We supply hydraulic units to builders of presses and machine tools, and we buy in the valve that reverses their cylinders. We want our own: a solenoid directional control valve with four ports and two positions.

1. Without current, P feeds A and B drains to T. With current, P feeds B and A drains to T. If power fails it goes back by itself. All ports are shut in mid-travel.
2. It bolts to an ISO 4401-03 subplate with four M5 bolts at 9 Nm. From the first bolt pair along the valve, and from its centre line across: bolts at (0, ±15.5) and (40.5, ±16.25); A (12.7, 0), B (30.2, 0), P (21.5, -10.4), T (21.5, 10.4). Ports are 7.5 mm at most.
3. P, A and B see 280 bar and T up to 140 bar. Flow is 70 l/min, out and back. The mineral oil is filtered to ISO 4406 18/15 and reaches 60 °C.
4. Valves stand side by side at 50 mm pitch. Each is at most 160 mm long, 95 mm high with its cable plug, and 1.7 kg.
5. The supply is 24 V DC ±10% from 2 A outputs. Once shifted, it may draw 8 W at most, for hours if need be. It shifts up to 2,000 times an hour, on for half the time, in air of 5 to 40 °C.
6. The plug is EN 175301-803 form A, for cable of 6 to 8 mm, with a light that shows voltage. Coolant splashes: IP65.
7. Setters must be able to shift it with a hand tool and no current, with up to 10 bar in the tank line.
8. An electrician must be able to change the coil without opening the oil circuit.
9. We need 20,000 a year, at a middle price: sound, with nothing for show.
10. We have machining, grinding and assembly, and regular suppliers of castings, forgings, pressings, mouldings, springs, electronics, heat treatment and coatings.

## Design

**1. What the demands come to**

I size for the next standard pressures, 315 bar and 160 bar in the tank line, and for 80 l/min. Three cases govern:
- Flow pulls the spool's edges shut while the spring must bring it home.
- The solenoid must beat that spring when warm and at 90% voltage.
- Tank pressure tries to push the ends off the valve.

**2. One solenoid, running in oil**

A solenoid shifts the spool and a spring returns it. Two solenoids would not return the spool on a power failure. A second one in place of the 7 mm end plug would also make the valve 144 - 7 + 69 = 206 mm long, against 160 allowed.

A dry solenoid needs a seal round its push pin. At 140 bar the 4 mm pin would be thrust out with 12.6 mm² x 14 MPa = 176 N, over three times the solenoid's pull at the start. So the armature runs in oil. The spool is drilled through and cross drilled, which puts tank pressure on both its ends, and the forces cancel.

**3. Edges that must not outpull the spring**

The spool is 12 mm across and travels 3.2 mm. Its lands overlap the P edges by 0.1 mm and the tank edges by 0.6 mm, so all ports are shut between 1.5 and 1.7 mm of travel. At either end P opens 1.5 mm (π x 12 x 1.5 = 57 mm²) and T opens 1.0 mm (38 mm²).

The tank edge therefore takes most of the pressure drop. A 45° ramp in the tank waist turns the return jet to offset the closing force. I estimate that 32 N at most is left; this is to be tested.

The spring has 5.8 N/mm and is compressed 6.5 mm at rest: 38 N, rising to 56 N. On the way home, with the tank edge 0.2 mm open, it still has 7.3 x 5.8 = 42 N. Its solid length is about 11 mm at most and its shortest working length 12.8 mm.

**4. A body with rooms no drill can reach**

The galleries are 16 and 19 mm across round a 12 mm bore, and an arch joins the two tank galleries. In solid bar these need internal recessing, cross drilling and plugs. At 20,000 a year a sand casting with a glued core gives them directly; only the metering edges are cut.

Aluminium would save mass. But between 20 and 60 °C its bore would grow about 5 µm more than a steel spool, on a play of only 12 µm across. Ductile iron keeps the fit, and even a solid block of 68 x 46 x 46 mm weighs only about 1.0 kg. The spool is 100Cr6, hardened, ground and matched to its bore.

The bolt seats lie 17 mm above the face, for M5 x 25. Beside them 3.3 mm of iron remains to the bore's end chamber. Four bolts at 9 Nm clamp with about 36 kN. The port rings lift with about 13.3 kN, with P, A and B at 315 bar in mid-travel and T at 160.

**5. A pressure tube with a magnetic break**

The flux must cross the working gap and not run past it in the tube wall. So the tube is a steel pole piece, a stainless sleeve and a steel guide tube, brazed on laps and then bored and honed as one. The pole has a cup that the armature enters, which raises the pull early in the stroke.

With an 18 mm bore and 23 mm outside, 160 bar gives about 67 MPa of hoop stress at the bore. The tube plug is thrust out with 254 mm² x 16 MPa = 4.1 kN. Its laser weld has 126 mm², so 32 MPa, and about 8 MPa more from the coil nut.

A brass override pin passes through this plug. A snap ring holds it against tank pressure.

**6. Full power for 0.17 s, then 40%**

The winding has 1,204 turns and 16.4 ohms. It draws (24 - 0.5) / 16.4 = 1.43 A, or 34 W, when cold. Warm and at 90% voltage I estimate these pulls:

| Place | Pull | Spring |
|---|---|---|
| Start | 50 N | 38 N |
| Tank edge 0.2 mm open | 93 N | 52 N |
| Closed, holding | 105 N | 56 N |

Warm and on 24 V, 27 W give about 57 N at the start. A plain winding limited to 8 W would start with roughly 57 x 8 / 27 = 17 N and never move the spool. One that pulls hard enough would draw about 30 W for hours. So a driver board gives full voltage for 0.17 s and then chops it to 40%, which is enough with the gap closed.

The board is moulded into the coil. A separate adapter under the plug would add another seal and use most of the height left.

**7. A coil that comes off dry**

The coil is 44 mm across, so it clears the subplate by 1 mm and fits the 50 mm pitch. It slides on the tube, and a hand-tightened nut holds it. O-rings at both ends keep water out, and the nut's clamping keeps it from turning.

The form A plug, with its light, is bought complete.

**8. How the pieces are made**

- Body: sand cast, milled from the underside as datum, honed, phosphated. The mould opens across the valve, which frees the front panels. Draft and 2 mm of machining stock are on the ends, top and underside, and the milling takes both off.
- Spool, plugs, pole and armature: turned. Whatever is brazed or welded is unleaded steel.
- Coil shell: turned from tube, with a milled window for the leads.
- End washers, spring washers, shim, nameplate and blades: stamped.
- Bobbin, terminal holder and coil nut: injection moulded, with draft. The nut is up to 6.6 mm thick below its core, against 2 to 3 mm beside it; its coring must be reworked before tooling.
- Plug base: epoxy, transfer moulded over the tested coil and board.
- Bought: cable plug, gasket, O-rings, screws, sealing washer, snap ring and threaded insert.

**9. Order of assembly**

1. Braze and hone the tube. Slide in armature, pin and shim, and weld on the plug. Fit the override pin from outside, then its snap ring.
2. Solder the earth blade to the shell, press in one washer and slide in the wound bobbin. Lift the leads through the window and press in the second washer.
3. Fit terminal holder, live blades and board. Solder, test and mould the base.
4. Put spool and washers into the body. Screw in the tube, add the spring and screw in the end plug.
5. Slide on the coil between its rings and tighten the nut.
6. Fit port rings, nameplate, gasket and cable plug. Pressure test.

**10. Check against the brief**

| Need | Verdict |
|---|---|
| 1. Switching, return, shut in mid-travel | Met as drawn, but all ports are shut for only 0.2 mm of travel, and the edges' tolerances have yet to be set to keep it; shifting both ways under flow to be tested |
| 2. ISO 4401-03 | Met; ports 7.4 mm |
| 3. Pressure and flow | Sized for 315/160 bar and 80 l/min; to be tested |
| 4. Size and mass | Met: 144 mm long, 46 wide, 83 high, 1.45 kg |
| 5. 2 A output | Met: 1.7 A at 5 °C and 110% voltage |
| 5. 8 W held | About 7.1 W at 5 °C and 110% voltage, with the light; to be tested, since a duty above about 42% would pass 8 W |
| 5. 2,000 shifts an hour | Mean heat 6.4 W at 110%, about the same as steady holding; winding near 85 °C by estimate, to be tested. Fatigue isn't shown: the spring swings between about 500 and 750 MPa, and tank surges load the notched root of the tube plug's weld; both to be worked out |
| 6. Plug and light | Met: form A with LED; closing the grommet from 8 to 6 mm takes about 0.6 to 0.9 mm of the gland nut's 1.5 mm travel |
| 6. IP65 | To be tested, with a cable in the gland |
| 7. Shifting by hand | 28 N from 10 bar plus 56 N of spring = 84 N, plus seal friction; to be tested |
| 8. Coil change | Met; the tube stays sealed in the body |
| 9. Middle price | Not costed; to be worked out for 20,000 a year |
| 10. Own works and suppliers | Open: brazing, laser welding and coil winding are not in the brief's list; the buyer must be asked who does them |

Trade-offs I accept, and risks that stay open:
- The two edges drop about 19 bar at 80 l/min and the cored ways add to it. That is much for this size, and is the price of low closing forces.
- With flow through one path only, the limit is much lower. Above it the spring may not bring the spool home when power fails, and a press ram could keep moving. Before release the limit must be measured for each path and stated with the valve, and no circuit may exceed it.
- The solenoid's margin is small, before friction: 12 N at the start of the stroke, and 93 - 52 - 32 = 9 N at full flow with the tank edge 0.2 mm open. The spring has 42 - 32 = 10 N on the way home. Spool friction, also after hours under pressure, has to be set against both; if it takes more, the edges must be reshaped to pull less, which also allows a weaker spring and so more margin at the start.
- At 140 bar in the tank line the override needs about 450 N, which no hand gives.
- The coil is polarised: with reversed leads nothing moves. A failed board means a new coil. If its switch fails shorted, the winding stays on full power, about 27 W when warm, and the steel shell can burn whoever touches it. Before release the coil needs a cut-out that then breaks the current and stays open. This need is missed: the model does not have the cut-out yet. A fuse would have to pass 1.7 A at each shift, yet open at the 1 A or so that a warm winding draws at 90% voltage. A thermal link set not far above the winding's 85 °C would already open in the hot mould of the plug base. The kind of cut-out, its opening point and its place in the circuit and the coil have to be worked out, then tried with a shorted switch.
- Two of the supply cores bend tightly in the plug, so the cable should be fine-stranded.

design.py (build123d, millimetres) builds the pieces and their assembly, and ends with product, the parts list, where each made piece names the folder of its shop programs. Its other words: bodies: what moves as one, the first standing still; joins: how the copies of a body hold; joints: a tree, each at 0 in the pose drawn; after: joints that move first; flexible: thin and springy; stops: copies that meet at the end of a range; followers: pushed along until they touch; springs: their two ends; order: each copy with the way it comes from, and how far; show: about six seconds of the product at work; stands: false if it is held, hung or bolted down; mounted: what a wall, door or bench holds; part_of: the larger machine; in_place: wound, tied or threaded where it sits; yearly: how many are made in a year; spec: the ratings, loads, sizes and flows of such a product; harnesses: wires and cables with their ends, holds and runs, cut to length. Part 1 of 2:

FILE: design.py
"""Solenoid directional control valve, size 6, 4/2 with spring return: 315 bar, 80 l/min, 24 V DC."""
from math import radians, tan

from build123d import *


DRAFT = 0.6
SLOPE = tan(radians(DRAFT))
POINT = tan(radians(20)) / 2  # length of a 140 degree drill's point, in diameters
LOW = (Align.CENTER, Align.CENTER, Align.MIN)
HIGH = (Align.CENTER, Align.CENTER, Align.MAX)

# Body: x runs from the solenoid's face, z from the mounting face
BODY_L, BODY_W, BODY_H, BODY_R, AXIS_Z = 68, 46, 46, 2, 23
BOLT_X = 13
BOLTS = [(BOLT_X, 15.5), (BOLT_X + 40.5, 16.25), (BOLT_X + 40.5, -16.25), (BOLT_X, -15.5)]  # ISO 4401-03 (NG6)
MID_X, PORT_X = BODY_L / 2, BOLT_X + 21.5
PORTS = {"P": (PORT_X, -10.4), "A": (BOLT_X + 12.7, 0), "T": (PORT_X, 10.4), "B": (BOLT_X + 30.2, 0)}  # ISO 4401-03
BOLT_D, BOLT_BORE, BOLT_SEAT_Z = 5.3, 9.4, 17  # seats for M5 x 25
PORT_D, PORT_DEPTH, RECESS_D, RECESS_DEPTH = 7.4, 11, 12.4, 1.4
PANELS = [(29, 10, 34.5), (9, 9, 9.5)]  # cast panels in the front: length, height, z of the middle
PANEL_DEPTH = 0.8
BORE_D, GALLERY_D, TANK_D, GALLERY_W, WORK_PITCH, TANK_PITCH = 12, 19, 16, 4, 8.5, 16.8  # galleries T A P B T
METER_D, METER_W, METER_AT = 14.2, 5, (-TANK_PITCH, -WORK_PITCH, WORK_PITCH, TANK_PITCH)  # cut edges of the galleries
ARCH_IN, ARCH_OUT, ARCH_W, PASSAGE_W, LEG_W = 13.5, 19, 13, 9, 11  # cored passages
BORE_HALF, CHAMBER_D, CAVITY_TAP = 21.5, 15, 9.3  # the bore's ends keep 3 of iron to the bolts' counterbores
SEAT_OVER, SEAT_DEPTH, LEAD_IN, LEAD_ANGLE = 0.9, 2.5, 0.5, 30  # O-ring seats, wider than their threads
PLATE_T, PLATE_INSET, PLATE_HOLE = 0.5, 0.25, 10
PLATE_SCREWS = [(BODY_L / 2 + side * 25.5, 0) for side in (-1, 1)]
SCREW_D, SCREW_CORE, SCREW_HOLE = 3, 2.5, 3.4  # M3, on nameplate and plug
PLATE_TAP, PLATE_DRILL = 6.5, 8.5

# Spool and return spring
STROKE, FREE_TRAVEL = 3.2, 0.5
P_LAP, T_LAP = 0.1, 0.6  # the tank edge opens last and takes the pressure drop, so the square P edge pulls shut with 32 N at most
SPOOL_D, WAIST_D, WAIST_R, STUB_D, STUB_L = BORE_D - 0.012, 7.5, 1, 6, 5  # each spool is matched to its bore
LAND_FROM, LAND_TO, GUIDE_FROM = WORK_PITCH - METER_W / 2 - P_LAP, WORK_PITCH + METER_W / 2 + T_LAP, 18.5
RAMP = 45  # throws the return jet on into the tank gallery, which offsets the closing force of both edges
RAMP_FROM = GUIDE_FROM - (SPOOL_D - WAIST_D) / 2 / tan(radians(RAMP))
BALANCE_W, BALANCE_D = 0.5, 11.4
BALANCE_AT = [LAND_FROM + 1, LAND_TO - 1, GUIDE_FROM + 1, GUIDE_FROM + 3]
SPOOL_BORE, CROSS_HOLE = 2.5, 2  # vent both ends of the spool to its tank waists
WASHER_D, WASHER_BORE, WASHER_T, NOTCH_W, NOTCH_R = 13.5, 6.2, 1, 2.5, 4.3
SPRING_D, SPRING_WIRE, SPRING_COILS, SPRING_FREE = 11, 1.3, 5.5, 22.5  # 38 N at rest, 42 N where B-T opens, 56 N shifted

# Threaded noses, M16 x 1 at 20 Nm: pole piece and end plug fit either end of the body
NOSE_D, NOSE_PITCH, NOSE_L, NOSE_RELIEF, FLATS_AF = 16, 1, 7.8, 2, 19
CAP_NOSE_L = NOSE_L - 0.4  # clears the washer of the shifted spool
CAP_D, CAP_L = 24, 7  # head of the end plug
CAP_RIM, CAP_BORE, CAP_FLOOR = 1.5, 11.5, 5

# Core tube: lengths run outward from the body's face
TUBE_D, TUBE_BORE, LAP_D, LAP_L, BRAZE_GAP = 23, 18, 20.5, 4, 0.06
LAP_TIP_D, LAP_TIP_L = 19.5, 2  # the laps end in cones; the pole's evens out the pull
FLATS_AT, FLATS_L = 7, 8
POLE_L, POLE_BORE, POLE_RECESS_D, POLE_RECESS_L = 20, 5, 9.5, 5
CUP_BORE, CUP_L = 18.2, 2.8
SLEEVE_AT, SLEEVE_L = POLE_L + CUP_L - LAP_L, 13
GUIDE_AT = SLEEVE_AT + SLEEVE_L - LAP_L
SHIM_D, SHIM_BORE, SHIM_T = 9, 4.2, 0.1
ARMATURE_D, ARMATURE_L, ARMATURE_EDGE, OIL_HOLE_D, OIL_HOLE_R = TUBE_BORE - 0.1, 28, 0.2, 3, 6.2
ARMATURE_AT = POLE_L + STROKE + SHIM_T
PIN_D, PIN_TIGHT, PIN_SEAT, PIN_REAMED, PIN_TIP_D, PIN_LEAD = 4, 0.02, 6, 5.5, 3.5, 1  # the pin stands on the flat floor of its seat
PIN_TIP_X = NOSE_L + WASHER_T - STUB_L
PIN_L = PIN_TIP_X + ARMATURE_AT + PIN_SEAT
OVERRIDE_AT = ARMATURE_AT + ARMATURE_L + FREE_TRAVEL
OVERRIDE_BORE, HEAD_RECESS_D, HEAD_RECESS_L = 6, 8, 7.5
OVERRIDE_D, OVERRIDE_GROOVE_D, OVERRIDE_GROOVE_AT, RING_GROOVE_W = OVERRIDE_BORE - 0.06, 3.6, 5.2, 2
OVERRIDE_HEAD_D, OVERRIDE_HEAD_L, OVERRIDE_EDGE = HEAD_RECESS_D - 0.1, 1.7, 0.5
TUBE_PLUG_AT, TUBE_PLUG_L, SPIGOT_D, SPIGOT_L = OVERRIDE_AT, 17, TUBE_BORE - 0.05, 3
SNAP_WIRE, SNAP_GROOVE_W, SNAP_AT = 0.8, 0.9, TUBE_PLUG_L - 1.8  # groove for a DIN 7993 B8 ring, square instead of half-round
COLLAR_L, WELD_EDGE, RUNOUT_D, RUNOUT_L = 2.5, 0.5, 17.7, 2.5  # the tube plug's collar is butt welded to the tube, the bead sunk in a vee
GUIDE_L = TUBE_PLUG_AT + SPIGOT_L - GUIDE_AT

# Coil
COIL_D, COIL_L, COIL_EDGE = 44, 49.5, 1.2
SHELL_BORE, YOKE_D, YOKE_TIGHT, YOKE_BORE, YOKE_T, YOKE_AT = 40, 41, 0.03, 23.2, 4, 1.6  # the zinc adds 0.03 to the press fits
YOKE_EDGE, YOKE_LEAD = 0.2, 0.6  # lead-in of the washers' press fits
BOBBIN_AT = YOKE_AT + YOKE_T
BOBBIN_L = COIL_L - YOKE_T - BOBBIN_AT
BOBBIN_BORE, BOBBIN_D, WINDING_D, FLANGE_T, FLANGE_TAPER, FLANGE_R = YOKE_BORE, 25.2, 37.2, 1.3, 0.1, 0.5
LEAD_SLOT_W, LEAD_SLOT_FLOOR = 2, 0.85  # takes the wire's start past the layers
WINDOW_L, WINDOW_W, WINDOW_R = 20, 11.8, 3.5  # lets leads and resin through the shell; its deburred edge stands behind the lead slot
BASE_L, BASE_W, BASE_R, BASE_X, BASE_TOP = 37, 30, 3, -20.5, 55
NUT_D, NUT_L, NUT_EDGE, NUT_COLLAR_D, NUT_COLLAR_L = 33.5, 19.5, 2, 30.5, 5
FLUTES, FLUTE_R, FLUTE_DEPTH = 12, 2.6, 1.3
NUT_THREAD, NUT_PITCH, NUT_CLEAR_D, NUT_CLEAR_L = 20, 1.5, 23.4, 11  # M20 x 1.5 at 4 Nm
NUT_SEAT_D, NUT_SEAT_L = 28.4, 2.4  # a cone that presses the ring on both tube and coil
NUT_CORE_R, NUT_CORE_W = 12.7, 1.6

# Blades to EN 175301-803 form A
PLUG_X = -16
BLADE_W, BLADE_T, BLADE_H, BLADE_R, BLADE_TIP, KEY_D, KEY_AT = 6.3, 0.8, 11, 9, 1, 2, 2.5
CRANK, CRANK_AT, BEND_R = BLADE_R + (BLADE_T - WINDOW_W) / 2, 7, 0.8
HOLDER_Z, HOLDER_W, HOLDER_T, POCKET_L, POCKET_H, POCKET_TIGHT = AXIS_Z + COIL_D / 2, 8.7, 1.5, 3.4, 5, 0.06
LUG_L, LUG_W, LUG_H, LUG_PLAY, LEAD_HOLE, LEAD_AT = 6.5, 4, 0.8, 0.3, 1.3, 5.5
BLADE_TAIL, EARTH_TAIL = BASE_TOP - HOLDER_Z - HOLDER_T, 12.5
INSERT_D, INSERT_L, SCREW_ROOM, SEAL_T = 4, 6, 7.5, 0.5

# Driver board, moulded into the plug base: full voltage pulls the spool over, 40% holds it
DRIVER_L, DRIVER_W, DRIVER_T, DRIVER_X, DRIVER_HOLE = 32, 25, 0.8, BASE_X - PLUG_X, 6.8
DRIVER_SLOT_W, DRIVER_SLOT_L, PAD_HOLE = 1, 7, 0.7
VOLTS, HOLD_DUTY, WINDING_OHMS, DRIVER_DROP = 24, 0.4, 16.4, 0.5
HOLD_AMPS = round((1.1 * VOLTS * HOLD_DUTY - DRIVER_DROP) / WINDING_OHMS, 2)  # the most that it holds with: cold, at 110% voltage
CASES = {"SO-8": (7, 5, 1.9), "SOT-23": (3.4, 3, 1.2), "SMA": (6.5, 3, 2.5), "SMF": (4.2, 1.8, 2.5), "SOD-323": (2.7, 1.4, 2.5),
         "1206": (4.1, 1.8, 1.6), "0805": (2.9, 1.5, 1.3), "0603": (2.5, 1, 0.8)}  # each part with its solder as a box
DRIVER_PARTS = {  # case, x, y, turn
    "U1": ("SO-8", -15.3, 0, 90), "Q1": ("SOT-23", -5.8, -6.6, 0), "D1": ("SMA", 8.8, -8.3, 90), "D2": ("SMA", -1.6, -8.3, 90),
    "D3": ("SMF", 5.1, -8.8, 90), "D4": ("SOD-323", -17.5, 9, 270), "D5": ("SOD-323", -13.6, 5.5, 180), "D6": ("SOD-323", -12.5, 9, 270),
    "C1": ("1206", 2, -8.8, 90), "C2": ("0603", -17.8, 5, 0), "C3": ("0603", -15.3, -7.9, 0), "C4": ("0805", -9, 5.9, 0), "C5": ("0603", -11.3, 1.7, 270),
    "R1": ("0805", -6, -10.3, 0), "R2": ("0603", -7.6, 9.2, 270), "R3": ("0603", -15.3, -5.6, 0), "R4": ("0603", -15, 9.2, 270),
    "R5": ("0603", -10, 9.2, 270), "R6": ("0603", -11.8, -5.6, 0), "R7": ("0603", -9, -6.4, 270)}

# The winding's own ends in PTFE sleeves: from the flange at the body's end along the wrap, and up to the driver board
LEAD_D, LEAD_R, FINISH_Y = 0.9, 2.8, -2
LEAD_X, LEAD_Z, DRIVER_Z = -BOBBIN_AT - FLANGE_T, AXIS_Z + (WINDING_D + LEAD_D) / 2, HOLDER_Z + POCKET_H
START_WAY, FINISH_WAY = [[(LEAD_X, y, LEAD_Z), (x, 0, LEAD_Z), (x, 0, DRIVER_Z)] for x, y in ((PLUG_X + LEAD_AT, 0), (PLUG_X - LEAD_AT, FINISH_Y))]

# Cable plug, a standard form A unit that is bought complete: heights run from its mouth
GASKET_W, GASKET_R, GASKET_T, GASKET_SQUEEZE = 28.5, 2.5, 1.8, 0.3
SLOT_L, SLOT_W, GASKET_SLOT_W = 7, 1.4, 3  # for the blades
PLUG_Z = BASE_TOP + GASKET_T - GASKET_SQUEEZE
PLUG_W, PLUG_H, PLUG_R, PLUG_WALL, RIM_W, RIM_H = 27.4, 26.5, 2, 1.5, 28, 1.5
WELL_D, WELL_DEPTH, BOSS_D, TOP_FIELD = 8, 4, 11, 23.5
NECK_D, NECK_Z, NECK_END, NECK_RIBS, NECK_RIB_PITCH = 21.8, 14.5, 27.5, 9, 1.2
PLUG_PANELS = [(17, 13, 17), (12, 4.5, 5)]  # width, height, z of the middle
GRIP_RIBS = [(11.5, 12.7), (9, 14), (9, 20), (11.5, 21.3)]  # width, z
GLAND_THREAD, GLAND_PITCH = 18.6, 1.41  # Pg11
GLAND_AF, GLAND_D, GLAND_HEAD, GLAND_L, GLAND_GAP, CABLE_HOLE = 20, 21.5, 5, 7, 1.5, 11
GROMMET_D, GROMMET_BORE, GROMMET_L, THRUST_T = 16.6, 8, 5, 0.8
NECK_DEPTH = GLAND_L - GLAND_GAP + THRUST_T + GROMMET_L
NECK_THREAD_L = 8
CARRIER_W, FLOOR_T, DECK_Z, DECK_FRONT, POST_D = 24.2, 1.5, 10.4, 8.4, 5.6  # the deck lies under the cable
BEAD_R, BEAD_L, BEAD_AT, BEAD_Z, PRY_W, PRY_DEPTH, PRY_AT = 0.6, 6, 11.9, 0.9, 3.5, 1.2, 7  # the carrier's catches and pry slot
POST_TOP = PLUG_H - WELL_DEPTH - PLUG_WALL
SOCKET_T, SOCKET_W = 0.4, 5
CLIP = [(1, 2.2), (0.5, 3.4), (1, 7), (1, 10)]  # middle line of a socket's leg, from the blade's middle
PILLAR_AT, PILLAR_SIZE, WIRE_HOLE, WIRE_AT, TERMINAL_L = (7.5, 6, 6.5), (5.6, 4.4, 6), 2.5, 6.8, 4  # terminal for 1.5 mm2
BOARD_W, BOARD_H, BOARD_T, TAG_D, TAG_AT, TAG_UP, LED_HOLE, LED_PITCH = 22.5, 16.5, 1, 0.6, 7, 13, 0.9, 2.54
LED_UP, LED_OUT, LED_LEG = 10.5, 0.6, 7
LINK_D, LINK_L, LED_AMPS = 1, 10, 0.01  # the indicator's leads

# O-rings: bore and cord, drawn unsqueezed
RINGS = {"Port ring": (9.25, 1.78), "Nose ring": (14, 1.8), "Override ring": (3.5, 1.5), "Coil ring": (23, 2), "Nut ring": (22.5, 2)}

SPOOL_X = MID_X - STROKE / 2
SHOULDER = SPOOL_X - NOSE_L - WASHER_T
SPRING_X = SPOOL_X + SHOULDER + WASHER_T
SPRING_L = BODY_L + CAP_FLOOR - SPRING_X
CROSS_AT = [(LAND_TO + RAMP_FROM) / 2, SHOULDER + STUB_L / 2]


def section(*points):
    """Half section of a round piece about z, from (diameter, z) corners."""
    with BuildSketch(Plane.XZ) as half:
        Polygon(*[(d / 2, z) for d, z in points], align=None)
    return half.sketch


def ring(outer, bore, length):
    with BuildPart() as part:
        Cylinder(outer / 2, length, align=LOW)
        Hole(bore / 2)
    return part.part


def drilled(d, depth):
    """A blind hole along -z, with the drill's point."""
    with BuildPart() as hole:
        revolve(section((0, 0), (d, 0), (d, -depth), (0, -depth - d * POINT)), Axis.Z)
    return hole.part


def outward(length):
    """On the spool axis, this far out from the body, z toward the coil nut."""
    return Location((-length, 0, AXIS_Z), (0, -90, 0))


def inward(x):
    """On the spool axis, z toward the end plug."""
    return Location((x, 0, AXIS_Z), (0, 90, 0))


def across(x):
    return Plane((x, 0, AXIS_Z), x_dir=(0, 1, 0), z_dir=(1, 0, 0))


def galleries():
    """The cored rooms: five galleries, the legs to P, A and B, and the tank arch."""
    with BuildPart() as rooms:
        for offset_x, port in ((-TANK_PITCH, None), (-WORK_PITCH, "A"), (0, "P"), (WORK_PITCH, "B"), (TANK_PITCH, None)):
            with BuildSketch(across(MID_X + offset_x)) as gallery:
                Circle((GALLERY_D if port else TANK_D) / 2)
                if port:
                    foot = Vector(PORTS[port][1], PORT_DEPTH - AXIS_Z)
                    SlotCenterPoint(foot / 2, foot, LEG_W)
                    fillet(gallery.vertices().sort_by_distance((0, 0))[:2], 3)
            extrude(amount=GALLERY_W / 2, both=True)
            if port:
                fillet(rooms.edges(Select.LAST).filter_by(Plane.YZ), 1)
        with BuildSketch(Plane.XZ) as arch:
            with Locations((MID_X, AXIS_Z)):
                Rectangle(2 * TANK_PITCH + GALLERY_W, ARCH_OUT, align=LOW[1:])
                Rectangle(2 * TANK_PITCH - GALLERY_W, ARCH_IN, align=LOW[1:], mode=Mode.SUBTRACT)
            fillet(arch.vertices().group_by(Axis.Y)[1], 4)
            fillet(arch.vertices().group_by(Axis.Y)[-1], 8)
        extrude(amount=ARCH_W / 2, both=True)
    return rooms.part


def tank_way():
    """The cored way from the arch down to T."""
    with BuildPart() as way:
        with BuildSketch(Plane.XZ):
            with Locations((MID_X, AXIS_Z + (ARCH_IN + ARCH_OUT) / 2)):
                RectangleRounded(PASSAGE_W, ARCH_OUT - ARCH_IN - 0.4, 2)
        revolve(axis=Axis((0, 0, AXIS_Z), (-1, 0, 0)), revolution_arc=148)
    return way.part


def panels():
    with BuildPart() as sunk:
        for length, height, z in PANELS:
            with BuildSketch(Plane((BODY_L / 2, -BODY_W / 2, z), x_dir=(1, 0, 0), z_dir=(0, 1, 0))):
                RectangleRounded(length, height, 1)
            extrude(amount=PANEL_DEPTH, taper=20)
    return sunk.part


def make_body():
    with BuildPart() as body:
        with BuildSketch():
            RectangleRounded(BODY_L, BODY_W, BODY_R, align=(Align.MIN, Align.CENTER))
        extrude(amount=BODY_H)
        add(panels(), mode=Mode.SUBTRACT)
        add([galleries(), tank_way()], mode=Mode.SUBTRACT)
        with Locations(inward(0)):
            Hole(BORE_D / 2)
        with Locations(*[inward(MID_X + x) for x in METER_AT]):
            Cylinder(METER_D / 2, METER_W, mode=Mode.SUBTRACT)
        with Locations(outward(0), inward(BODY_L)):
            seat = (NOSE_D + SEAT_OVER) / 2
            Hole(NOSE_D / 2, CAVITY_TAP)
            CounterSinkHole(seat, seat + LEAD_IN, SEAT_DEPTH, 2 * LEAD_ANGLE)
        with Locations(outward(BORE_HALF - MID_X), inward(MID_X + BORE_HALF)):
            Cylinder(CHAMBER_D / 2, MID_X, align=LOW, mode=Mode.SUBTRACT)
        with Locations(outward(BORE_HALF - MID_X)):
            CounterSinkHole(BORE_D / 2, BORE_D / 2 + LEAD_IN, SEAT_DEPTH, 2 * LEAD_ANGLE)
        with Locations(*[(x, y, BODY_H) for x, y in BOLTS]):
            CounterBoreHole(BOLT_D / 2, BOLT_BORE / 2, BODY_H - BOLT_SEAT_Z)
        with Locations(*[(x, y, BODY_H) for x, y in PLATE_SCREWS]):
            Hole(SCREW_D / 2, PLATE_TAP)
            add(drilled(SCREW_CORE, PLATE_DRILL), mode=Mode.SUBTRACT)
        with Locations(*[Location((x, y, 0), (180, 0, 0)) for x, y in PORTS.values()]):
            Hole(RECESS_D / 2, RECESS_DEPTH)
            add(drilled(PORT_D, PORT_DEPTH), mode=Mode.SUBTRACT)
    return body.part


def make_nameplate():
    with BuildPart() as plate:
        with BuildSketch():
            with Locations((BODY_L / 2, 0)):
                RectangleRounded(BODY_L - 2 * PLATE_INSET, BODY_W - 2 * PLATE_INSET, BODY_R)
            with Locations(*BOLTS):
                Circle(PLATE_HOLE / 2, mode=Mode.SUBTRACT)
            with Locations(*PLATE_SCREWS):
                Circle(SCREW_HOLE / 2, mode=Mode.SUBTRACT)
        extrude(amount=PLATE_T)
    return plate.part


def make_spool():
    end = SHOULDER + STUB_L
    with BuildPart() as spool:
        revolve(section((SPOOL_BORE, 0), (WAIST_D, 0), (WAIST_D, LAND_FROM), (SPOOL_D, LAND_FROM), (SPOOL_D, LAND_TO), (WAIST_D, LAND_TO),
                        (WAIST_D, RAMP_FROM), (SPOOL_D, GUIDE_FROM), (SPOOL_D, SHOULDER - 0.3), (SPOOL_D - 0.6, SHOULDER),
                        (STUB_D, SHOULDER), (STUB_D, end - 0.5), (STUB_D - 1, end), (SPOOL_BORE, end)), Axis.Z)
        fillet([e for e in spool.edges().filter_by(GeomType.CIRCLE) if e.radius == WAIST_D / 2 and e.center().Z > 1], WAIST_R)
        with Locations(*[(0, 0, z - BALANCE_W / 2) for z in BALANCE_AT]):
            add(ring(BORE_D + 1, BALANCE_D, BALANCE_W), mode=Mode.SUBTRACT)
        with Locations(*[Location((0, 0, z), (0, 90, 0)) for z in CROSS_AT]):
            Hole(CROSS_HOLE / 2)
        mirror(about=Plane.XY)
    return spool.part


def make_spring_washer():
    with BuildPart() as washer:
        with BuildSketch():
            Circle(WASHER_D / 2)
            Circle(WASHER_BORE / 2, mode=Mode.SUBTRACT)
            with PolarLocations(WASHER_D / 2, 4, 45):  # the notches let oil by
                SlotOverall(WASHER_D - 2 * NOTCH_R, NOTCH_W, mode=Mode.SUBTRACT)
        extrude(amount=WASHER_T)
    return washer.part


def make_return_spring():
    return ring(SPRING_D, SPRING_D - 2 * SPRING_WIRE, SPRING_L)


def nose(length):
    """Corners of a threaded nose, from its tip to the neck for the O-ring."""
    return [(NOSE_D - 1.4, -length), (NOSE_D, 0.7 - length), (NOSE_D, -SEAT_DEPTH), (NOSE_D - NOSE_RELIEF, -SEAT_DEPTH), (NOSE_D - NOSE_RELIEF, 0)]


def make_end_plug():
    with BuildPart() as plug:
        revolve(section((0, CAP_FLOOR), (CAP_BORE, CAP_FLOOR), (CAP_BORE, 1 - CAP_NOSE_L), (CAP_BORE + 2 * LEAD_IN, -CAP_NOSE_L), *nose(CAP_NOSE_L),
                        (CAP_D, 0), (CAP_D, CAP_L - 1), (CAP_D - 2, CAP_L), (0, CAP_L)), Axis.Z)
        with BuildSketch(Plane.XY.offset(CAP_RIM)):  # spanner flats
            with GridLocations(0, FLATS_AF + CAP_D, 1, 2):
                Rectangle(CAP_D, CAP_D)
        extrude(amount=CAP_L, mode=Mode.SUBTRACT)
    return plug.part


def make_pole_piece():
    """The armature dips into its cup. Warm and at 90% voltage it pulls about 50 N at the start and 93 N where A-T opens, and holds with 105 N."""
    rim = POLE_L + CUP_L
    with BuildPart() as pole:
        revolve(section((POLE_BORE, POLE_RECESS_L - NOSE_L), (POLE_RECESS_D, POLE_RECESS_L - NOSE_L), (POLE_RECESS_D, -NOSE_L), *nose(NOSE_L),
                        (TUBE_D, 0), (TUBE_D, SLEEVE_AT), (LAP_D - BRAZE_GAP, SLEEVE_AT), (LAP_D - BRAZE_GAP, rim - LAP_TIP_L),
                        (LAP_TIP_D - BRAZE_GAP, rim), (CUP_BORE, rim), (CUP_BORE, POLE_L), (POLE_BORE, POLE_L)), Axis.Z)
        with BuildSketch(Plane.XY.offset(FLATS_AT)):  # spanner flats
            with GridLocations(0, FLATS_AF + TUBE_D, 1, 2):
                Rectangle(TUBE_D, TUBE_D)
        extrude(amount=FLATS_L, mode=Mode.SUBTRACT)
    return pole.part


def make_sleeve():
    """Non-magnetic, so that the flux crosses the working gap."""
    with BuildPart() as sleeve:
        revolve(section((TUBE_BORE, SLEEVE_L / 2), (TUBE_BORE, LAP_L), (LAP_TIP_D, LAP_L), (LAP_D, LAP_L - LAP_TIP_L), (LAP_D, 0),
                        (TUBE_D, 0), (TUBE_D, SLEEVE_L / 2)), Axis.Z)
        mirror(about=Plane.XY.offset(SLEEVE_L / 2))
    return sleeve.part


def make_guide_tube():
    with BuildPart() as tube:
        revolve(section((TUBE_BORE, 0), (LAP_TIP_D - BRAZE_GAP, 0), (LAP_D - BRAZE_GAP, LAP_TIP_L), (LAP_D - BRAZE_GAP, LAP_L),
                        (TUBE_D, LAP_L), (TUBE_D, GUIDE_L - WELD_EDGE), (TUBE_D - 2 * WELD_EDGE, GUIDE_L), (TUBE_BORE, GUIDE_L)), Axis.Z)
    return tube.part


def make_tube_plug():
    neck = SPIGOT_L + COLLAR_L
    with BuildPart() as plug:
        revolve(section((0, 0), (SPIGOT_D - 0.6, 0), (SPIGOT_D, 0.3), (SPIGOT_D, SPIGOT_L),
                        (TUBE_D - 2 * WELD_EDGE, SPIGOT_L), (TUBE_D, SPIGOT_L + WELD_EDGE), (TUBE_D, neck),
                        (RUNOUT_D, neck), (RUNOUT_D, neck + RUNOUT_L), (NUT_THREAD, neck + RUNOUT_L),
                        (NUT_THREAD, TUBE_PLUG_L - 1), (NUT_THREAD - 2, TUBE_PLUG_L), (0, TUBE_PLUG_L)), Axis.Z)
        with Locations((0, 0, TUBE_PLUG_L)):
            Hole(HEAD_RECESS_D / 2, HEAD_RECESS_L)
        with Locations((0, 0, TUBE_PLUG_L - HEAD_RECESS_L)):
            CounterSinkHole(OVERRIDE_BORE / 2, OVERRIDE_BORE / 2 + LEAD_IN, counter_sink_angle=2 * LEAD_ANGLE)
        with Locations((0, 0, SNAP_AT + SNAP_WIRE / 2)):
            Cylinder((HEAD_RECESS_D + SNAP_WIRE) / 2, SNAP_GROOVE_W, align=HIGH, mode=Mode.SUBTRACT)
    return plug.part


def make_armature():
    with BuildPart() as armature:
        Cylinder(ARMATURE_D / 2, ARMATURE_L, align=LOW)
        chamfer(armature.edges().filter_by(GeomType.CIRCLE), ARMATURE_EDGE)
        with PolarLocations(OIL_HOLE_R, 2):
            Hole(OIL_HOLE_D / 2)
        with Locations(Rot(180, 0, 0)):
            CounterBoreHole(PIN_D / 2 - 0.1, PIN_D / 2, PIN_REAMED, PIN_SEAT)
    return armature.part


def make_push_pin():
    with BuildPart() as pin:
        revolve(section((0, 0), (PIN_TIP_D, 0), (PIN_D + PIN_TIGHT, PIN_LEAD), (PIN_D + PIN_TIGHT, PIN_L - PIN_LEAD), (PIN_TIP_D, PIN_L), (0, PIN_L)), Axis.Z)
    return pin.part


def make_shim():
    return ring(SHIM_D, SHIM_BORE, SHIM_T)


def make_override_pin():
    """Goes in from outside after welding; the chamfer of its head hoops the snap ring in its groove."""
    under = SNAP_AT - OVERRIDE_HEAD_L
    with BuildPart() as pin:
        Cylinder(OVERRIDE_D / 2, TUBE_PLUG_L, align=LOW)
        chamfer(pin.edges().filter_by(GeomType.CIRCLE), OVERRIDE_EDGE)
        revolve(section((0, under), (OVERRIDE_HEAD_D, under), (OVERRIDE_HEAD_D, SNAP_AT - OVERRIDE_EDGE),
                        (OVERRIDE_HEAD_D - 2 * OVERRIDE_EDGE, SNAP_AT), (0, SNAP_AT)), Axis.Z)
        with Locations((0, 0, OVERRIDE_GROOVE_AT)):
            add(ring(OVERRIDE_HEAD_D, OVERRIDE_GROOVE_D, RING_GROOVE_W), mode=Mode.SUBTRACT)
    return pin.part


def make_snap_ring():
    with BuildPart() as snap_ring:
        with BuildSketch(Plane.XZ):
            with Locations((HEAD_RECESS_D / 2, 0)):
                Circle(SNAP_WIRE / 2)
        revolve(axis=Axis.Z, revolution_arc=315)
    return snap_ring.part


def window():
    """The opening in the shell, as a prism along the shell's x."""
    with BuildPart() as prism:
        with BuildSketch(Plane.YZ):
            with Locations((0, -PLUG_X)):
                RectangleRounded(WINDOW_W, WINDOW_L, WINDOW_R)
        extrude(amount=COIL_D / 2 + 1)
    return prism.part


def make_coil_shell():
    with BuildPart() as shell:
        revolve(section((YOKE_D, YOKE_AT), (YOKE_D + 2 * YOKE_EDGE, 0), (COIL_D, 0), (COIL_D, COIL_L), (YOKE_D, COIL_L), (YOKE_D, COIL_L - YOKE_T),
                        (SHELL_BORE, COIL_L - YOKE_T), (SHELL_BORE, BOBBIN_AT), (YOKE_D, BOBBIN_AT)), Axis.Z)
        fillet(shell.edges().filter_by(GeomType.CIRCLE).group_by(SortBy.RADIUS)[-1].sort_by(Axis.Z)[-1], COIL_EDGE)
        add(window(), mode=Mode.SUBTRACT)
    return shell.part


def make_end_washer():
    rim = YOKE_D + YOKE_TIGHT
    with BuildPart() as washer:
        revolve(section((YOKE_BORE, 0), (rim - 2 * YOKE_EDGE, 0), (rim, YOKE_LEAD), (rim, YOKE_T - YOKE_LEAD),
                        (rim - 2 * YOKE_EDGE, YOKE_T), (YOKE_BORE, YOKE_T)), Axis.Z)
    return washer.part


def make_bobbin():
    mouth, root = BOBBIN_BORE + BOBBIN_L * SLOPE, FLANGE_T + FLANGE_TAPER
    with BuildPart() as bobbin:
        revolve(section((mouth, 0), (WINDING_D, 0), (WINDING_D, FLANGE_T), (BOBBIN_D, root), (BOBBIN_D, BOBBIN_L / 2), (BOBBIN_BORE, BOBBIN_L / 2)), Axis.Z)
        fillet(bobbin.edges().filter_by(GeomType.CIRCLE).sort_by_distance((BOBBIN_D / 2, 0, root))[0], FLANGE_R)
        with BuildSketch(Plane.XY.offset(LEAD_SLOT_FLOOR)):
            Rectangle(WINDING_D / 2 + 1, LEAD_SLOT_W, align=(Align.MIN, Align.CENTER))
            Circle(BOBBIN_D / 2, mode=Mode.SUBTRACT)
        extrude(amount=FLANGE_T, mode=Mode.SUBTRACT)
        mirror(about=Plane.XY.offset(BOBBIN_L / 2))
    return bobbin.part


def make_winding():
    """14 layers of 86 turns build 5.2, and 5.9 where the layers cross; the rest of this room takes the tape wrap.
    The even count brings the finish back to the flange that the start came in by."""
    root = FLANGE_T + FLANGE_TAPER
    with BuildPart() as winding:
        revolve(section((BOBBIN_D, root), (WINDING_D, FLANGE_T), (WINDING_D, BOBBIN_L - FLANGE_T), (BOBBIN_D, BOBBIN_L - root)), Axis.Z)
        fillet(winding.edges().filter_by(GeomType.CIRCLE).group_by(SortBy.RADIUS)[0], FLANGE_R)
    return winding.part


def make_terminal_holder():
    """Bridges the shell's window and stands on the steel. Its pockets hold the live blades and carry the driver board.
    Its lugs locate it in the window, and their funnels lead the winding's ends to their pads."""
    with BuildPart() as holder:
        with BuildSketch(Plane.XY.offset(HOLDER_T)):
            RectangleRounded(2 * BLADE_R + POCKET_L, HOLDER_W, 0.5)
        extrude(amount=-2 * HOLDER_T)
        with Locations((0, 0, -COIL_D / 2)):
            Cylinder(COIL_D / 2, COIL_L, rotation=(0, 90, 0), mode=Mode.SUBTRACT)
        with BuildSketch(Plane.XY.offset(HOLDER_T)):
            with GridLocations(2 * BLADE_R, 0, 2, 1):
                RectangleRounded(POCKET_L, HOLDER_W, 0.5)
        extrude(amount=POCKET_H - HOLDER_T, taper=DRAFT)
        with Locations((0, 0, HOLDER_T)):
            with GridLocations(2 * BLADE_R, 0, 2, 1):
                Box(BLADE_T - POCKET_TIGHT, BLADE_W - POCKET_TIGHT, POCKET_H, align=LOW, mode=Mode.SUBTRACT)
            with GridLocations(WINDOW_L - LUG_PLAY - LUG_L, 0, 2, 1):
                Box(LUG_L, LUG_W, HOLDER_T + LUG_H, align=HIGH)
        with Locations(Location((0, 0, -LUG_H), (180, 0, 0))), GridLocations(2 * LEAD_AT, 0, 2, 1):
            CounterSinkHole(LEAD_HOLE / 2, LEAD_HOLE / 2 + LEAD_IN, counter_sink_angle=2 * LEAD_ANGLE)
    return holder.part


def driver_outline():
    with BuildSketch() as outline:
        with Locations((DRIVER_X, 0)):
            Rectangle(DRIVER_L, DRIVER_W)
        Circle(DRIVER_HOLE / 2, mode=Mode.SUBTRACT)
    return outline.sketch


def make_driver_board():
    """Soldered to the three blades and the winding's leads; the insert stands in its middle hole."""
    with BuildPart() as board:
        with BuildSketch():
            add(driver_outline())
            with PolarLocations(BLADE_R, 3, 0, 270):
                SlotOverall(DRIVER_SLOT_L, DRIVER_SLOT_W, rotation=90, mode=Mode.SUBTRACT)
            with GridLocations(2 * LEAD_AT, 0, 2, 1):
                Circle(PAD_HOLE / 2, mode=Mode.SUBTRACT)
        extrude(amount=DRIVER_T)
    return board.part


def driver_room():
    """What the soldered board and its parts take up in the resin."""
    with BuildPart() as room:
        extrude(driver_outline(), amount=DRIVER_T)
        for case, x, y, turn in DRIVER_PARTS.values():
            with Locations(Location((x, y, DRIVER_T), turn)):
                Box(*CASES[case], align=LOW)
    return room.part


def lead_room():
    """What the leads take up in the resin."""
    with BuildPart() as room:
        for way in (START_WAY, FINISH_WAY):
            with BuildLine():
                line = FilletPolyline(*way, radius=LEAD_R)
            root = Plane(line @ 0, z_dir=line % 0)
            with BuildSketch(root):
                Circle(LEAD_HOLE / 2)  # sleeve, tape and play as one round
            sweep()
            with Locations(root):  # the bend out of the winding
                Cylinder(LEAD_HOLE / 2, LEAD_HOLE / 2, align=HIGH)
    return room.part


def make_blade():
    """Its hole keys it in the resin."""
    with BuildPart() as blade:
        with BuildSketch() as flat:
            with Locations((0, -BLADE_TAIL)):
                Rectangle(BLADE_W, BLADE_TAIL + BLADE_H, align=LOW[1:])
            chamfer(flat.vertices().group_by(Axis.Y)[-1], BLADE_TIP)
            with Locations((0, -KEY_AT)):
                Circle(KEY_D / 2, mode=Mode.SUBTRACT)
        extrude(amount=BLADE_T)
    return blade.part


def make_earth_blade():
    """Its cranked tail is soldered to the side of the shell's window."""
    with BuildPart() as blade:
        with BuildSketch(Plane.XZ):
            with BuildLine():
                FilletPolyline((0, BLADE_H), (0, -CRANK_AT), (-CRANK, -CRANK_AT), (-CRANK, -EARTH_TAIL), radius=BEND_R + BLADE_T / 2)
            trace(line_width=BLADE_T)
        extrude(amount=BLADE_W / 2, both=True)
        chamfer(blade.edges().filter_by(Axis.X).group_by(Axis.Z)[-1], BLADE_TIP)
        with Locations(Location((0, 0, -KEY_AT), (0, 90, 0))):  # keys it in the resin
            Hole(KEY_D / 2)
    return blade.part


HOLDER_PLACE = Pos(PLUG_X, 0, HOLDER_Z)
DRIVER_PLACE = Pos(PLUG_X, 0, DRIVER_Z)
BLADE_PLACES = [Location((PLUG_X + side * BLADE_R - BLADE_T / 2, 0, BASE_TOP), (90, 90, 0)) for side in (1, -1)]
EARTH_PLACE = Location((PLUG_X, BLADE_R, BASE_TOP), (0, 0, 90))


def saddle():
    with BuildPart() as base:
        with BuildSketch(Plane.XY.offset(BASE_TOP)):
            with Locations((BASE_X, 0)):
                RectangleRounded(BASE_L, BASE_W, BASE_R)
        extrude(amount=AXIS_Z - BASE_TOP, taper=-1)
        fillet(base.edges().group_by(Axis.Z)[-1], 0.2)
    return base.part


def make_plug_base():
    """The saddle under the plug, moulded in one with the jacket round the winding."""
    with BuildPart() as base:
        add(saddle())
        with Locations(outward(0)):
            Cylinder(COIL_D / 2, COIL_L, align=LOW, mode=Mode.SUBTRACT)
            add(window())
        with Locations(outward(BOBBIN_AT)):
            Cylinder(SHELL_BORE / 2, BOBBIN_L, align=LOW)
            Cylinder(WINDING_D / 2, BOBBIN_L, align=LOW, mode=Mode.SUBTRACT)
        with Locations(HOLDER_PLACE):
            add(make_terminal_holder(), mode=Mode.SUBTRACT)
        with Locations(DRIVER_PLACE):
            add(driver_room(), mode=Mode.SUBTRACT)
        add(lead_room(), mode=Mode.SUBTRACT)
        with Locations(*BLADE_PLACES):
            add(make_blade(), mode=Mode.SUBTRACT)
        with Locations(EARTH_PLACE):
            add(make_earth_blade(), mode=Mode.SUBTRACT)
        with Locations((PLUG_X, 0, BASE_TOP)):
            CounterBoreHole(SCREW_D / 2, INSERT_D / 2, INSERT_L, SCREW_ROOM)
    return base.part


def make_coil_nut():
    core_floor = NUT_CLEAR_L + 2
    with BuildPart() as nut:
        revolve(section((NUT_SEAT_D, 0), (NUT_COLLAR_D - 0.2, 0), (NUT_COLLAR_D, NUT_COLLAR_L), (NUT_D, NUT_COLLAR_L), (NUT_D - 0.5, NUT_L),
                        (NUT_THREAD, NUT_L), (NUT_THREAD, NUT_CLEAR_L), (NUT_CLEAR_D, NUT_CLEAR_L), (NUT_CLEAR_D + 0.2, NUT_SEAT_L)), Axis.Z)
        fillet(nut.edges().group_by(Axis.Z)[-1].sort_by(SortBy.RADIUS)[-1], NUT_EDGE)
        with Locations((0, 0, NUT_COLLAR_L)), PolarLocations(NUT_D / 2 + FLUTE_R - FLUTE_DEPTH, FLUTES, 180 / FLUTES):
            Cone(FLUTE_R, FLUTE_R + 0.25, NUT_L - NUT_COLLAR_L, align=LOW, mode=Mode.SUBTRACT)
        with BuildSketch(Plane.XZ):  # cored out from the end
            with Locations((NUT_CORE_R, (core_floor + NUT_L) / 2)):
                Trapezoid(NUT_CORE_W, NUT_L - core_floor, 89, rotation=180)
        revolve(axis=Axis.Z, mode=Mode.SUBTRACT)
    return nut.part


def blade_slots(width):
    with BuildSketch() as slots:
        with PolarLocations(BLADE_R, 3, 0, 270):
            Rectangle(width, SLOT_L)
    return slots.sketch


def make_gasket():
    with BuildPart() as gasket:
        with BuildSketch():
            RectangleRounded(GASKET_W, GASKET_W, GASKET_R)
            Circle(SCREW_HOLE / 2, mode=Mode.SUBTRACT)
            add(blade_slots(GASKET_SLOT_W), mode=Mode.SUBTRACT)
        extrude(amount=GASKET_T)
    return gasket.part


NECK_PLACE = Location((-NECK_END, 0, NECK_Z), (0, 90, 0))


def beads(play):
    """One on each side of the carrier, so that it clips in at any quarter turn and can be prised out."""
    with BuildPart() as catches:
        with Locations((0, 0, BEAD_Z)), PolarLocations(BEAD_AT, 4):
            Cylinder(BEAD_R + play, BEAD_L + 10 * play, rotation=(90, 0, 0))
    return catches.part


def plug_room():
    """The inside of the plug housing, less the screw's boss."""
    roof = PLUG_H - PLUG_WALL
    with BuildPart() as room:
        with BuildSketch():
            RectangleRounded(PLUG_W - 2 * PLUG_WALL, PLUG_W - 2 * PLUG_WALL, 0.8)
        extrude(amount=roof, taper=DRAFT)
        add(beads(0.05))
        with Locations((0, 0, POST_TOP)):
            Cone(BOSS_D / 2 - 0.1, BOSS_D / 2, WELL_DEPTH, align=LOW, mode=Mode.SUBTRACT)
    return room.part


def neck_room():
    """Gland thread, grommet seat and cable hole."""
    through = NECK_END - PLUG_W / 2 + 2 * PLUG_WALL
    with BuildPart() as room:
        revolve(section((0, 0), (GLAND_THREAD, 0), (GLAND_THREAD, NECK_THREAD_L), (GROMMET_D + 0.2, NECK_THREAD_L), (GROMMET_D, NECK_DEPTH),
                        (CABLE_HOLE + 2, NECK_DEPTH), (CABLE_HOLE + 1.8, through), (0, through)), Axis.Z)
    return NECK_PLACE * room.part


def make_plug_housing():
    neck_l = NECK_END - PLUG_W / 2 + 1
    with BuildPart() as housing:
        with BuildSketch():
            RectangleRounded(PLUG_W, PLUG_W, PLUG_R)
        extrude(amount=PLUG_H, taper=DRAFT)
        fillet(housing.edges().group_by(Axis.Z)[-1], 0.6)
        with BuildSketch():
            RectangleRounded(RIM_W, RIM_W, PLUG_R + 0.3)
        extrude(amount=RIM_H)
        with BuildSketch(Plane.XZ.shift_origin(NECK_PLACE.position)):
            Polygon((0, 0), (0, NECK_D / 2 - 0.6), (0.6, NECK_D / 2), (neck_l, NECK_D / 2), (neck_l, 0), align=None)
            with Locations(*[(3.5 + k * NECK_RIB_PITCH, NECK_D / 2 - 0.25) for k in range(NECK_RIBS)]):
                Circle(0.5)
        revolve(axis=Axis((0, 0, NECK_Z), (1, 0, 0)))
        for turn in (0, 180):  # sunk panels with grip ribs, front and back
            with BuildSketch(Plane(Rot(Z=turn) * Pos(Y=-PLUG_W / 2) * Rot(X=90 - DRAFT))):
                for width, height, z in PLUG_PANELS:
                    with Locations((0, z)):
                        RectangleRounded(width, height, height / 8)
                for width, z in GRIP_RIBS:
                    with Locations((0, z)):
                        Rectangle(width, 0.6, mode=Mode.SUBTRACT)
            extrude(amount=-0.2, mode=Mode.SUBTRACT)
        with BuildSketch(Plane.XY.offset(PLUG_H)):  # four sunk fields leave a ring and diagonal ribs on top
            Rectangle(TOP_FIELD, TOP_FIELD)
            Circle(BOSS_D / 2, mode=Mode.SUBTRACT)
            for turn in (45, -45):
                Rectangle(2 * PLUG_W, 1, rotation=turn, mode=Mode.SUBTRACT)
        extrude(amount=-0.3, mode=Mode.SUBTRACT)
        add(plug_room(), mode=Mode.SUBTRACT)
        add(neck_room(), mode=Mode.SUBTRACT)
        revolve(section((0, POST_TOP), (SCREW_HOLE, POST_TOP), (SCREW_HOLE, PLUG_H - WELL_DEPTH), (WELL_D - 0.4, PLUG_H - WELL_DEPTH),
                        (WELL_D, PLUG_H), (0, PLUG_H)), Axis.Z, mode=Mode.SUBTRACT)
    return housing.part


SOCKET_PLACES = [Rot(Z=turn) for turn in (0, 180, 90)]


def make_contact_carrier():
    half = CARRIER_W / 2
    (x, y, z), (length, width, height) = PILLAR_AT, PILLAR_SIZE
    with BuildPart() as carrier:
        with BuildSketch():
            RectangleRounded(CARRIER_W, CARRIER_W, 1)
        extrude(amount=DECK_Z, taper=DRAFT)
        with Locations((0, -DECK_FRONT - half, FLOOR_T)):  # room for the board
            Box(CARRIER_W, CARRIER_W, DECK_Z, align=LOW, mode=Mode.SUBTRACT)
        with Locations((PRY_AT, -half)):  # slot for a screwdriver
            Box(PRY_W, 2 * PRY_DEPTH, FLOOR_T, align=LOW, mode=Mode.SUBTRACT)
        add(beads(0))
        Cylinder(POST_D / 2, POST_TOP, align=LOW)
        Hole(SCREW_HOLE / 2)
        extrude(blade_slots(SLOT_W), amount=FLOOR_T, mode=Mode.SUBTRACT)
        with Locations(*SOCKET_PLACES):  # a pocket for each contact, with a way in for the screwdriver
            with Locations((BLADE_R, 0, FLOOR_T)):
                Box(GASKET_SLOT_W, SLOT_L + 1, DECK_Z, align=LOW, mode=Mode.SUBTRACT)
            with Locations((x, y, z - height / 2)):
                Box(length + 0.4, width, DECK_Z, align=LOW, mode=Mode.SUBTRACT)
            with Locations(Location((half, y, z), (0, 90, 0))):
                Hole(SCREW_HOLE / 2, half - x)
    return carrier.part


def make_socket():
    """A spring clip for the blade, and a pillar whose screw clamps the wire in a tunnel."""
    x, y, z = PILLAR_AT
    with BuildPart() as socket:
        with BuildSketch(Plane.XZ):
            with BuildLine():
                FilletPolyline(*[(BLADE_R + u, v) for u, v in CLIP], *[(BLADE_R - u, v) for u, v in reversed(CLIP)], radius=0.6)
            trace(line_width=SOCKET_T)
        extrude(amount=SOCKET_W / 2, both=True)
        with Locations((BLADE_R - CLIP[-1][0], y / 2, z + 2)):
            Box(SOCKET_T, y / 2, 1.6)
        with Locations(PILLAR_AT):
            Box(*PILLAR_SIZE)
        with Locations((WIRE_AT, y, z)):
            Hole(WIRE_HOLE / 2)
            Cylinder(SCREW_D / 2, TERMINAL_L, rotation=(0, 90, 0), align=LOW, mode=Mode.SUBTRACT)
    return socket.part


def make_terminal_screw():
    with BuildPart() as screw:
        Cylinder(SCREW_D / 2, TERMINAL_L, align=LOW)
        with Locations((0, 0, TERMINAL_L)):
            Box(0.5, SCREW_D, 0.8, align=HIGH, mode=Mode.SUBTRACT)
    return screw.part


def make_indicator_board():
    """Carries the LED's resistor and a surge suppressor; two wires join it to the live contacts."""
    with BuildPart() as board:
        with BuildSketch():
            Rectangle(BOARD_W, BOARD_H, align=LOW[1:])
            with Locations((0, LED_UP)), GridLocations(LED_PITCH, 0, 2, 1):
                Circle(LED_HOLE / 2, mode=Mode.SUBTRACT)
        extrude(amount=BOARD_T)
        with Locations((0, TAG_UP, BOARD_T)), GridLocations(2 * TAG_AT, 0, 2, 1):  # solder joints
            Cone(1.3, TAG_D / 2, 1, align=LOW)
    return board.part


def make_led():
    """3 mm lamp, its leads bent back into the board."""
    with BuildPart() as led:
        Cylinder(1.5, 5.2, align=LOW)
        fillet(led.edges().group_by(Axis.Z)[-1], 1.4)
        Cylinder(1.9, 1, align=LOW)
        with BuildSketch(*[Plane.YZ.offset(side * LED_PITCH / 2) for side in (-1, 1)]):
            with BuildLine():
                FilletPolyline((0, 0), (0, -LED_LEG), (LED_OUT + BOARD_T, -LED_LEG), radius=0.5)
            trace(line_width=0.5)
        extrude(amount=0.25, both=True)
    return led.part


def make_gland_nut():
    with BuildPart() as nut:
        with BuildSketch():
            RegularPolygon(GLAND_AF / 2, 6, major_radius=False, rotation=30)
        extrude(amount=GLAND_HEAD, taper=1)
        Cone(GLAND_D / 2, GLAND_D / 2 - 0.1, GLAND_HEAD, align=LOW, mode=Mode.INTERSECT)
        chamfer(nut.edges().group_by(Axis.Z)[-1], 0.5)
        Cylinder(GLAND_THREAD / 2, GLAND_L, align=HIGH)
        with Locations((0, 0, -GLAND_L)):
            Cone(CABLE_HOLE / 2 + 0.7, CABLE_HOLE / 2 + 1.5, GLAND_L + GLAND_HEAD, align=LOW, mode=Mode.SUBTRACT)
    return nut.part


def make_grommet():
    return ring(GROMMET_D, GROMMET_BORE, GROMMET_L)


def make_thrust_washer():
    return ring(GROMMET_D, CABLE_HOLE, THRUST_T)

def make_insert():
    with BuildPart() as insert:
        Cylinder(INSERT_D / 2, INSERT_L, align=HIGH)
        Hole(SCREW_D / 2)
    return insert.part


def make_sealing_washer():
    return ring(7, 3.2, SEAL_T)


def make_o_ring(name):
    bore, cord = RINGS[name]
    with BuildPart() as o_ring:
        Torus((bore + cord) / 2, cord / 2)
    return o_ring.part


def make_screw(length):
    """ISO 7045 M3 pan head with a cross recess."""
    d, head, height = SCREW_D, 5.6, 2.4
    with BuildPart() as screw:
        Cylinder(head / 2, height, align=LOW)
        fillet(screw.edges().group_by(Axis.Z)[-1], 0.55 * height)
        Cylinder(d / 2, length, align=HIGH)
        with BuildSketch(Plane.XZ, Plane.YZ):
            Polygon((-d / 2, height), (-d / 6, height / 3), (d / 6, height / 3), (d / 2, height), align=None)
        extrude(amount=0.3, both=True, mode=Mode.SUBTRACT)
    return screw.part


if __name__ == "__main__":
    plug = Pos(PLUG_X, 0, PLUG_Z)
    neck = plug * NECK_PLACE
    sockets = [plug * place for place in SOCKET_PLACES]
    assembly = Compound(children=[
        Location() * make_body(),  # Body-1
        Pos(Z=BODY_H) * make_nameplate(),  # Nameplate-1
        *[Location((x, y, BODY_H + PLATE_T), (0, 0, 45)) * make_screw(6) for x, y in PLATE_SCREWS],  # Nameplate screw
        *[Pos(x, y, RINGS["Port ring"][1] / 2) * make_o_ring("Port ring") for x, y in PORTS.values()],  # Port ring
        inward(SPOOL_X) * make_spool(),  # Spool-1
        *[inward(x) * make_spring_washer() for x in (NOSE_L, SPRING_X - WASHER_T)],  # Spring washer
        inward(SPRING_X) * make_return_spring(),  # Return spring-1
        inward(BODY_L) * make_end_plug(),  # End plug-1
        *[inward(x) * make_o_ring("Nose ring") for x in (BODY_L - SEAT_DEPTH / 2, SEAT_DEPTH / 2)],  # Nose ring
        outward(0) * make_pole_piece(),  # Pole piece-1
        outward(SLEEVE_AT) * make_sleeve(),  # Sleeve-1
        outward(GUIDE_AT) * make_guide_tube(),  # Guide tube-1
        outward(TUBE_PLUG_AT) * make_tube_plug(),  # Tube plug-1
        outward(ARMATURE_AT) * make_armature(),  # Armature-1
        outward(-PIN_TIP_X) * make_push_pin(),  # Push pin-1
        outward(ARMATURE_AT - SHIM_T) * make_shim(),  # Shim-1
        outward(OVERRIDE_AT) * make_override_pin(),  # Override pin-1
        outward(OVERRIDE_AT + OVERRIDE_GROOVE_AT + RING_GROOVE_W / 2) * make_o_ring("Override ring"),  # Override ring-1
        outward(TUBE_PLUG_AT + SNAP_AT) * make_snap_ring(),  # Snap ring-1
        outward(0) * make_coil_shell(),  # Coil shell-1
        *[outward(at) * make_end_washer() for at in (YOKE_AT, COIL_L - YOKE_T)],  # End washer
        outward(BOBBIN_AT) * make_bobbin(),  # Bobbin-1
        outward(BOBBIN_AT) * make_winding(),  # Winding-1
        Location() * make_plug_base(),  # Plug base-1
        HOLDER_PLACE * make_terminal_holder(),  # Terminal holder-1
        *[place * make_blade() for place in BLADE_PLACES],  # Contact blade
        DRIVER_PLACE * make_driver_board(),  # Driver board-1
        EARTH_PLACE * make_earth_blade(),  # Earth blade-1
        Pos(PLUG_X, 0, BASE_TOP) * make_insert(),  # Insert-1
        outward(YOKE_AT / 2) * make_o_ring("Coil ring"),  # Coil ring-1
        outward(COIL_L + NUT_SEAT_L / 3) * make_o_ring("Nut ring"),  # Nut ring-1
        outward(COIL_L) * make_coil_nut(),  # Coil nut-1
        Pos(PLUG_X, 0, BASE_TOP - GASKET_SQUEEZE / 2) * make_gasket(),  # Gasket-1
        plug * make_plug_housing(),  # Plug housing-1
        plug * make_contact_carrier(),  # Contact carrier-1
        *[place * make_socket() for place in sockets],  # Socket
        *[place * Location((WIRE_AT, *PILLAR_AT[1:]), (0, 90, 0)) * make_terminal_screw() for place in sockets],  # Terminal screw
        plug * Location((0, -DECK_FRONT, FLOOR_T), (90, 0, 0)) * make_indicator_board(),  # Indicator board-1
        plug * Pos(0, -DECK_FRONT - BOARD_T - LED_OUT, FLOOR_T + LED_UP + LED_LEG) * make_led(),  # LED-1
        plug * Pos(Z=PLUG_H - WELL_DEPTH) * make_sealing_washer(),  # Sealing washer-1
        plug * Location((0, 0, PLUG_H - WELL_DEPTH + SEAL_T), (0, 0, 45)) * make_screw(30),  # Centre screw-1
        neck * Pos(Z=NECK_DEPTH - GROMMET_L) * make_grommet(),  # Grommet-1
        neck * Pos(Z=GLAND_L - GLAND_GAP) * make_thrust_washer(),  # Thrust washer-1
        neck * Location((0, 0, -GLAND_GAP), (180, 0, 0)) * make_gland_nut(),  # Gland nut-1
    ])


def made(name, material, finish, **more):
    return {name: {"folder": name.lower().replace(" ", "_"), "material": material, "finish": finish, **more}}


def of_plug(name, material, finish, **more):
    unit = "cable plug EN 175301-803 form A, 2 poles and earth, Pg11, IP65, with LED and surge suppressor for 24 V"
    return {name: {"bought": unit, "material": material, "finish": finish, **more}}


def thread(male, d, pitch, start, end):
    return {"male": male, "d": d, "pitch": pitch, "from": start, "to": end}


def copies(name, count):
    return [f"{name}-{k + 1}" for k in range(count)]


def put(names, way, travel):
    return {"put": [names] if isinstance(names, str) else names, "from": way, "travel": travel}


def coil_lead(name, way, pad, net, colour, *run):
    """An end of the 0.4 winding wire (AWG26): sleeved up to the board, soldered from above and trimmed."""
    root, corner = Vector(way[0]), Vector(way[1])
    tape = {"by": "tape", "on": "Winding-1", "after": "Winding-1", "at": list((root + corner) / 2), "along": list(corner - root)}  # polyimide
    return {"name": name, "after": "Driver board-1",
            "ends": {"coil": {"on": "Winding-1", "by": "lead", "at": list(root), "out": list(corner - root)},
                     "pad": {"board": "Driver board-1", "ref": pad, "out": BELOW}},
            "holds": {"tape": tape} if "tape" in run else {},
            "runs": [{"via": ["coil", *run, list(corner), "pad"], "dressed": True}],
            "wires": [[net, "coil.1", "pad.1", f"AWG26 PTFE {colour}", HOLD_AMPS]]}
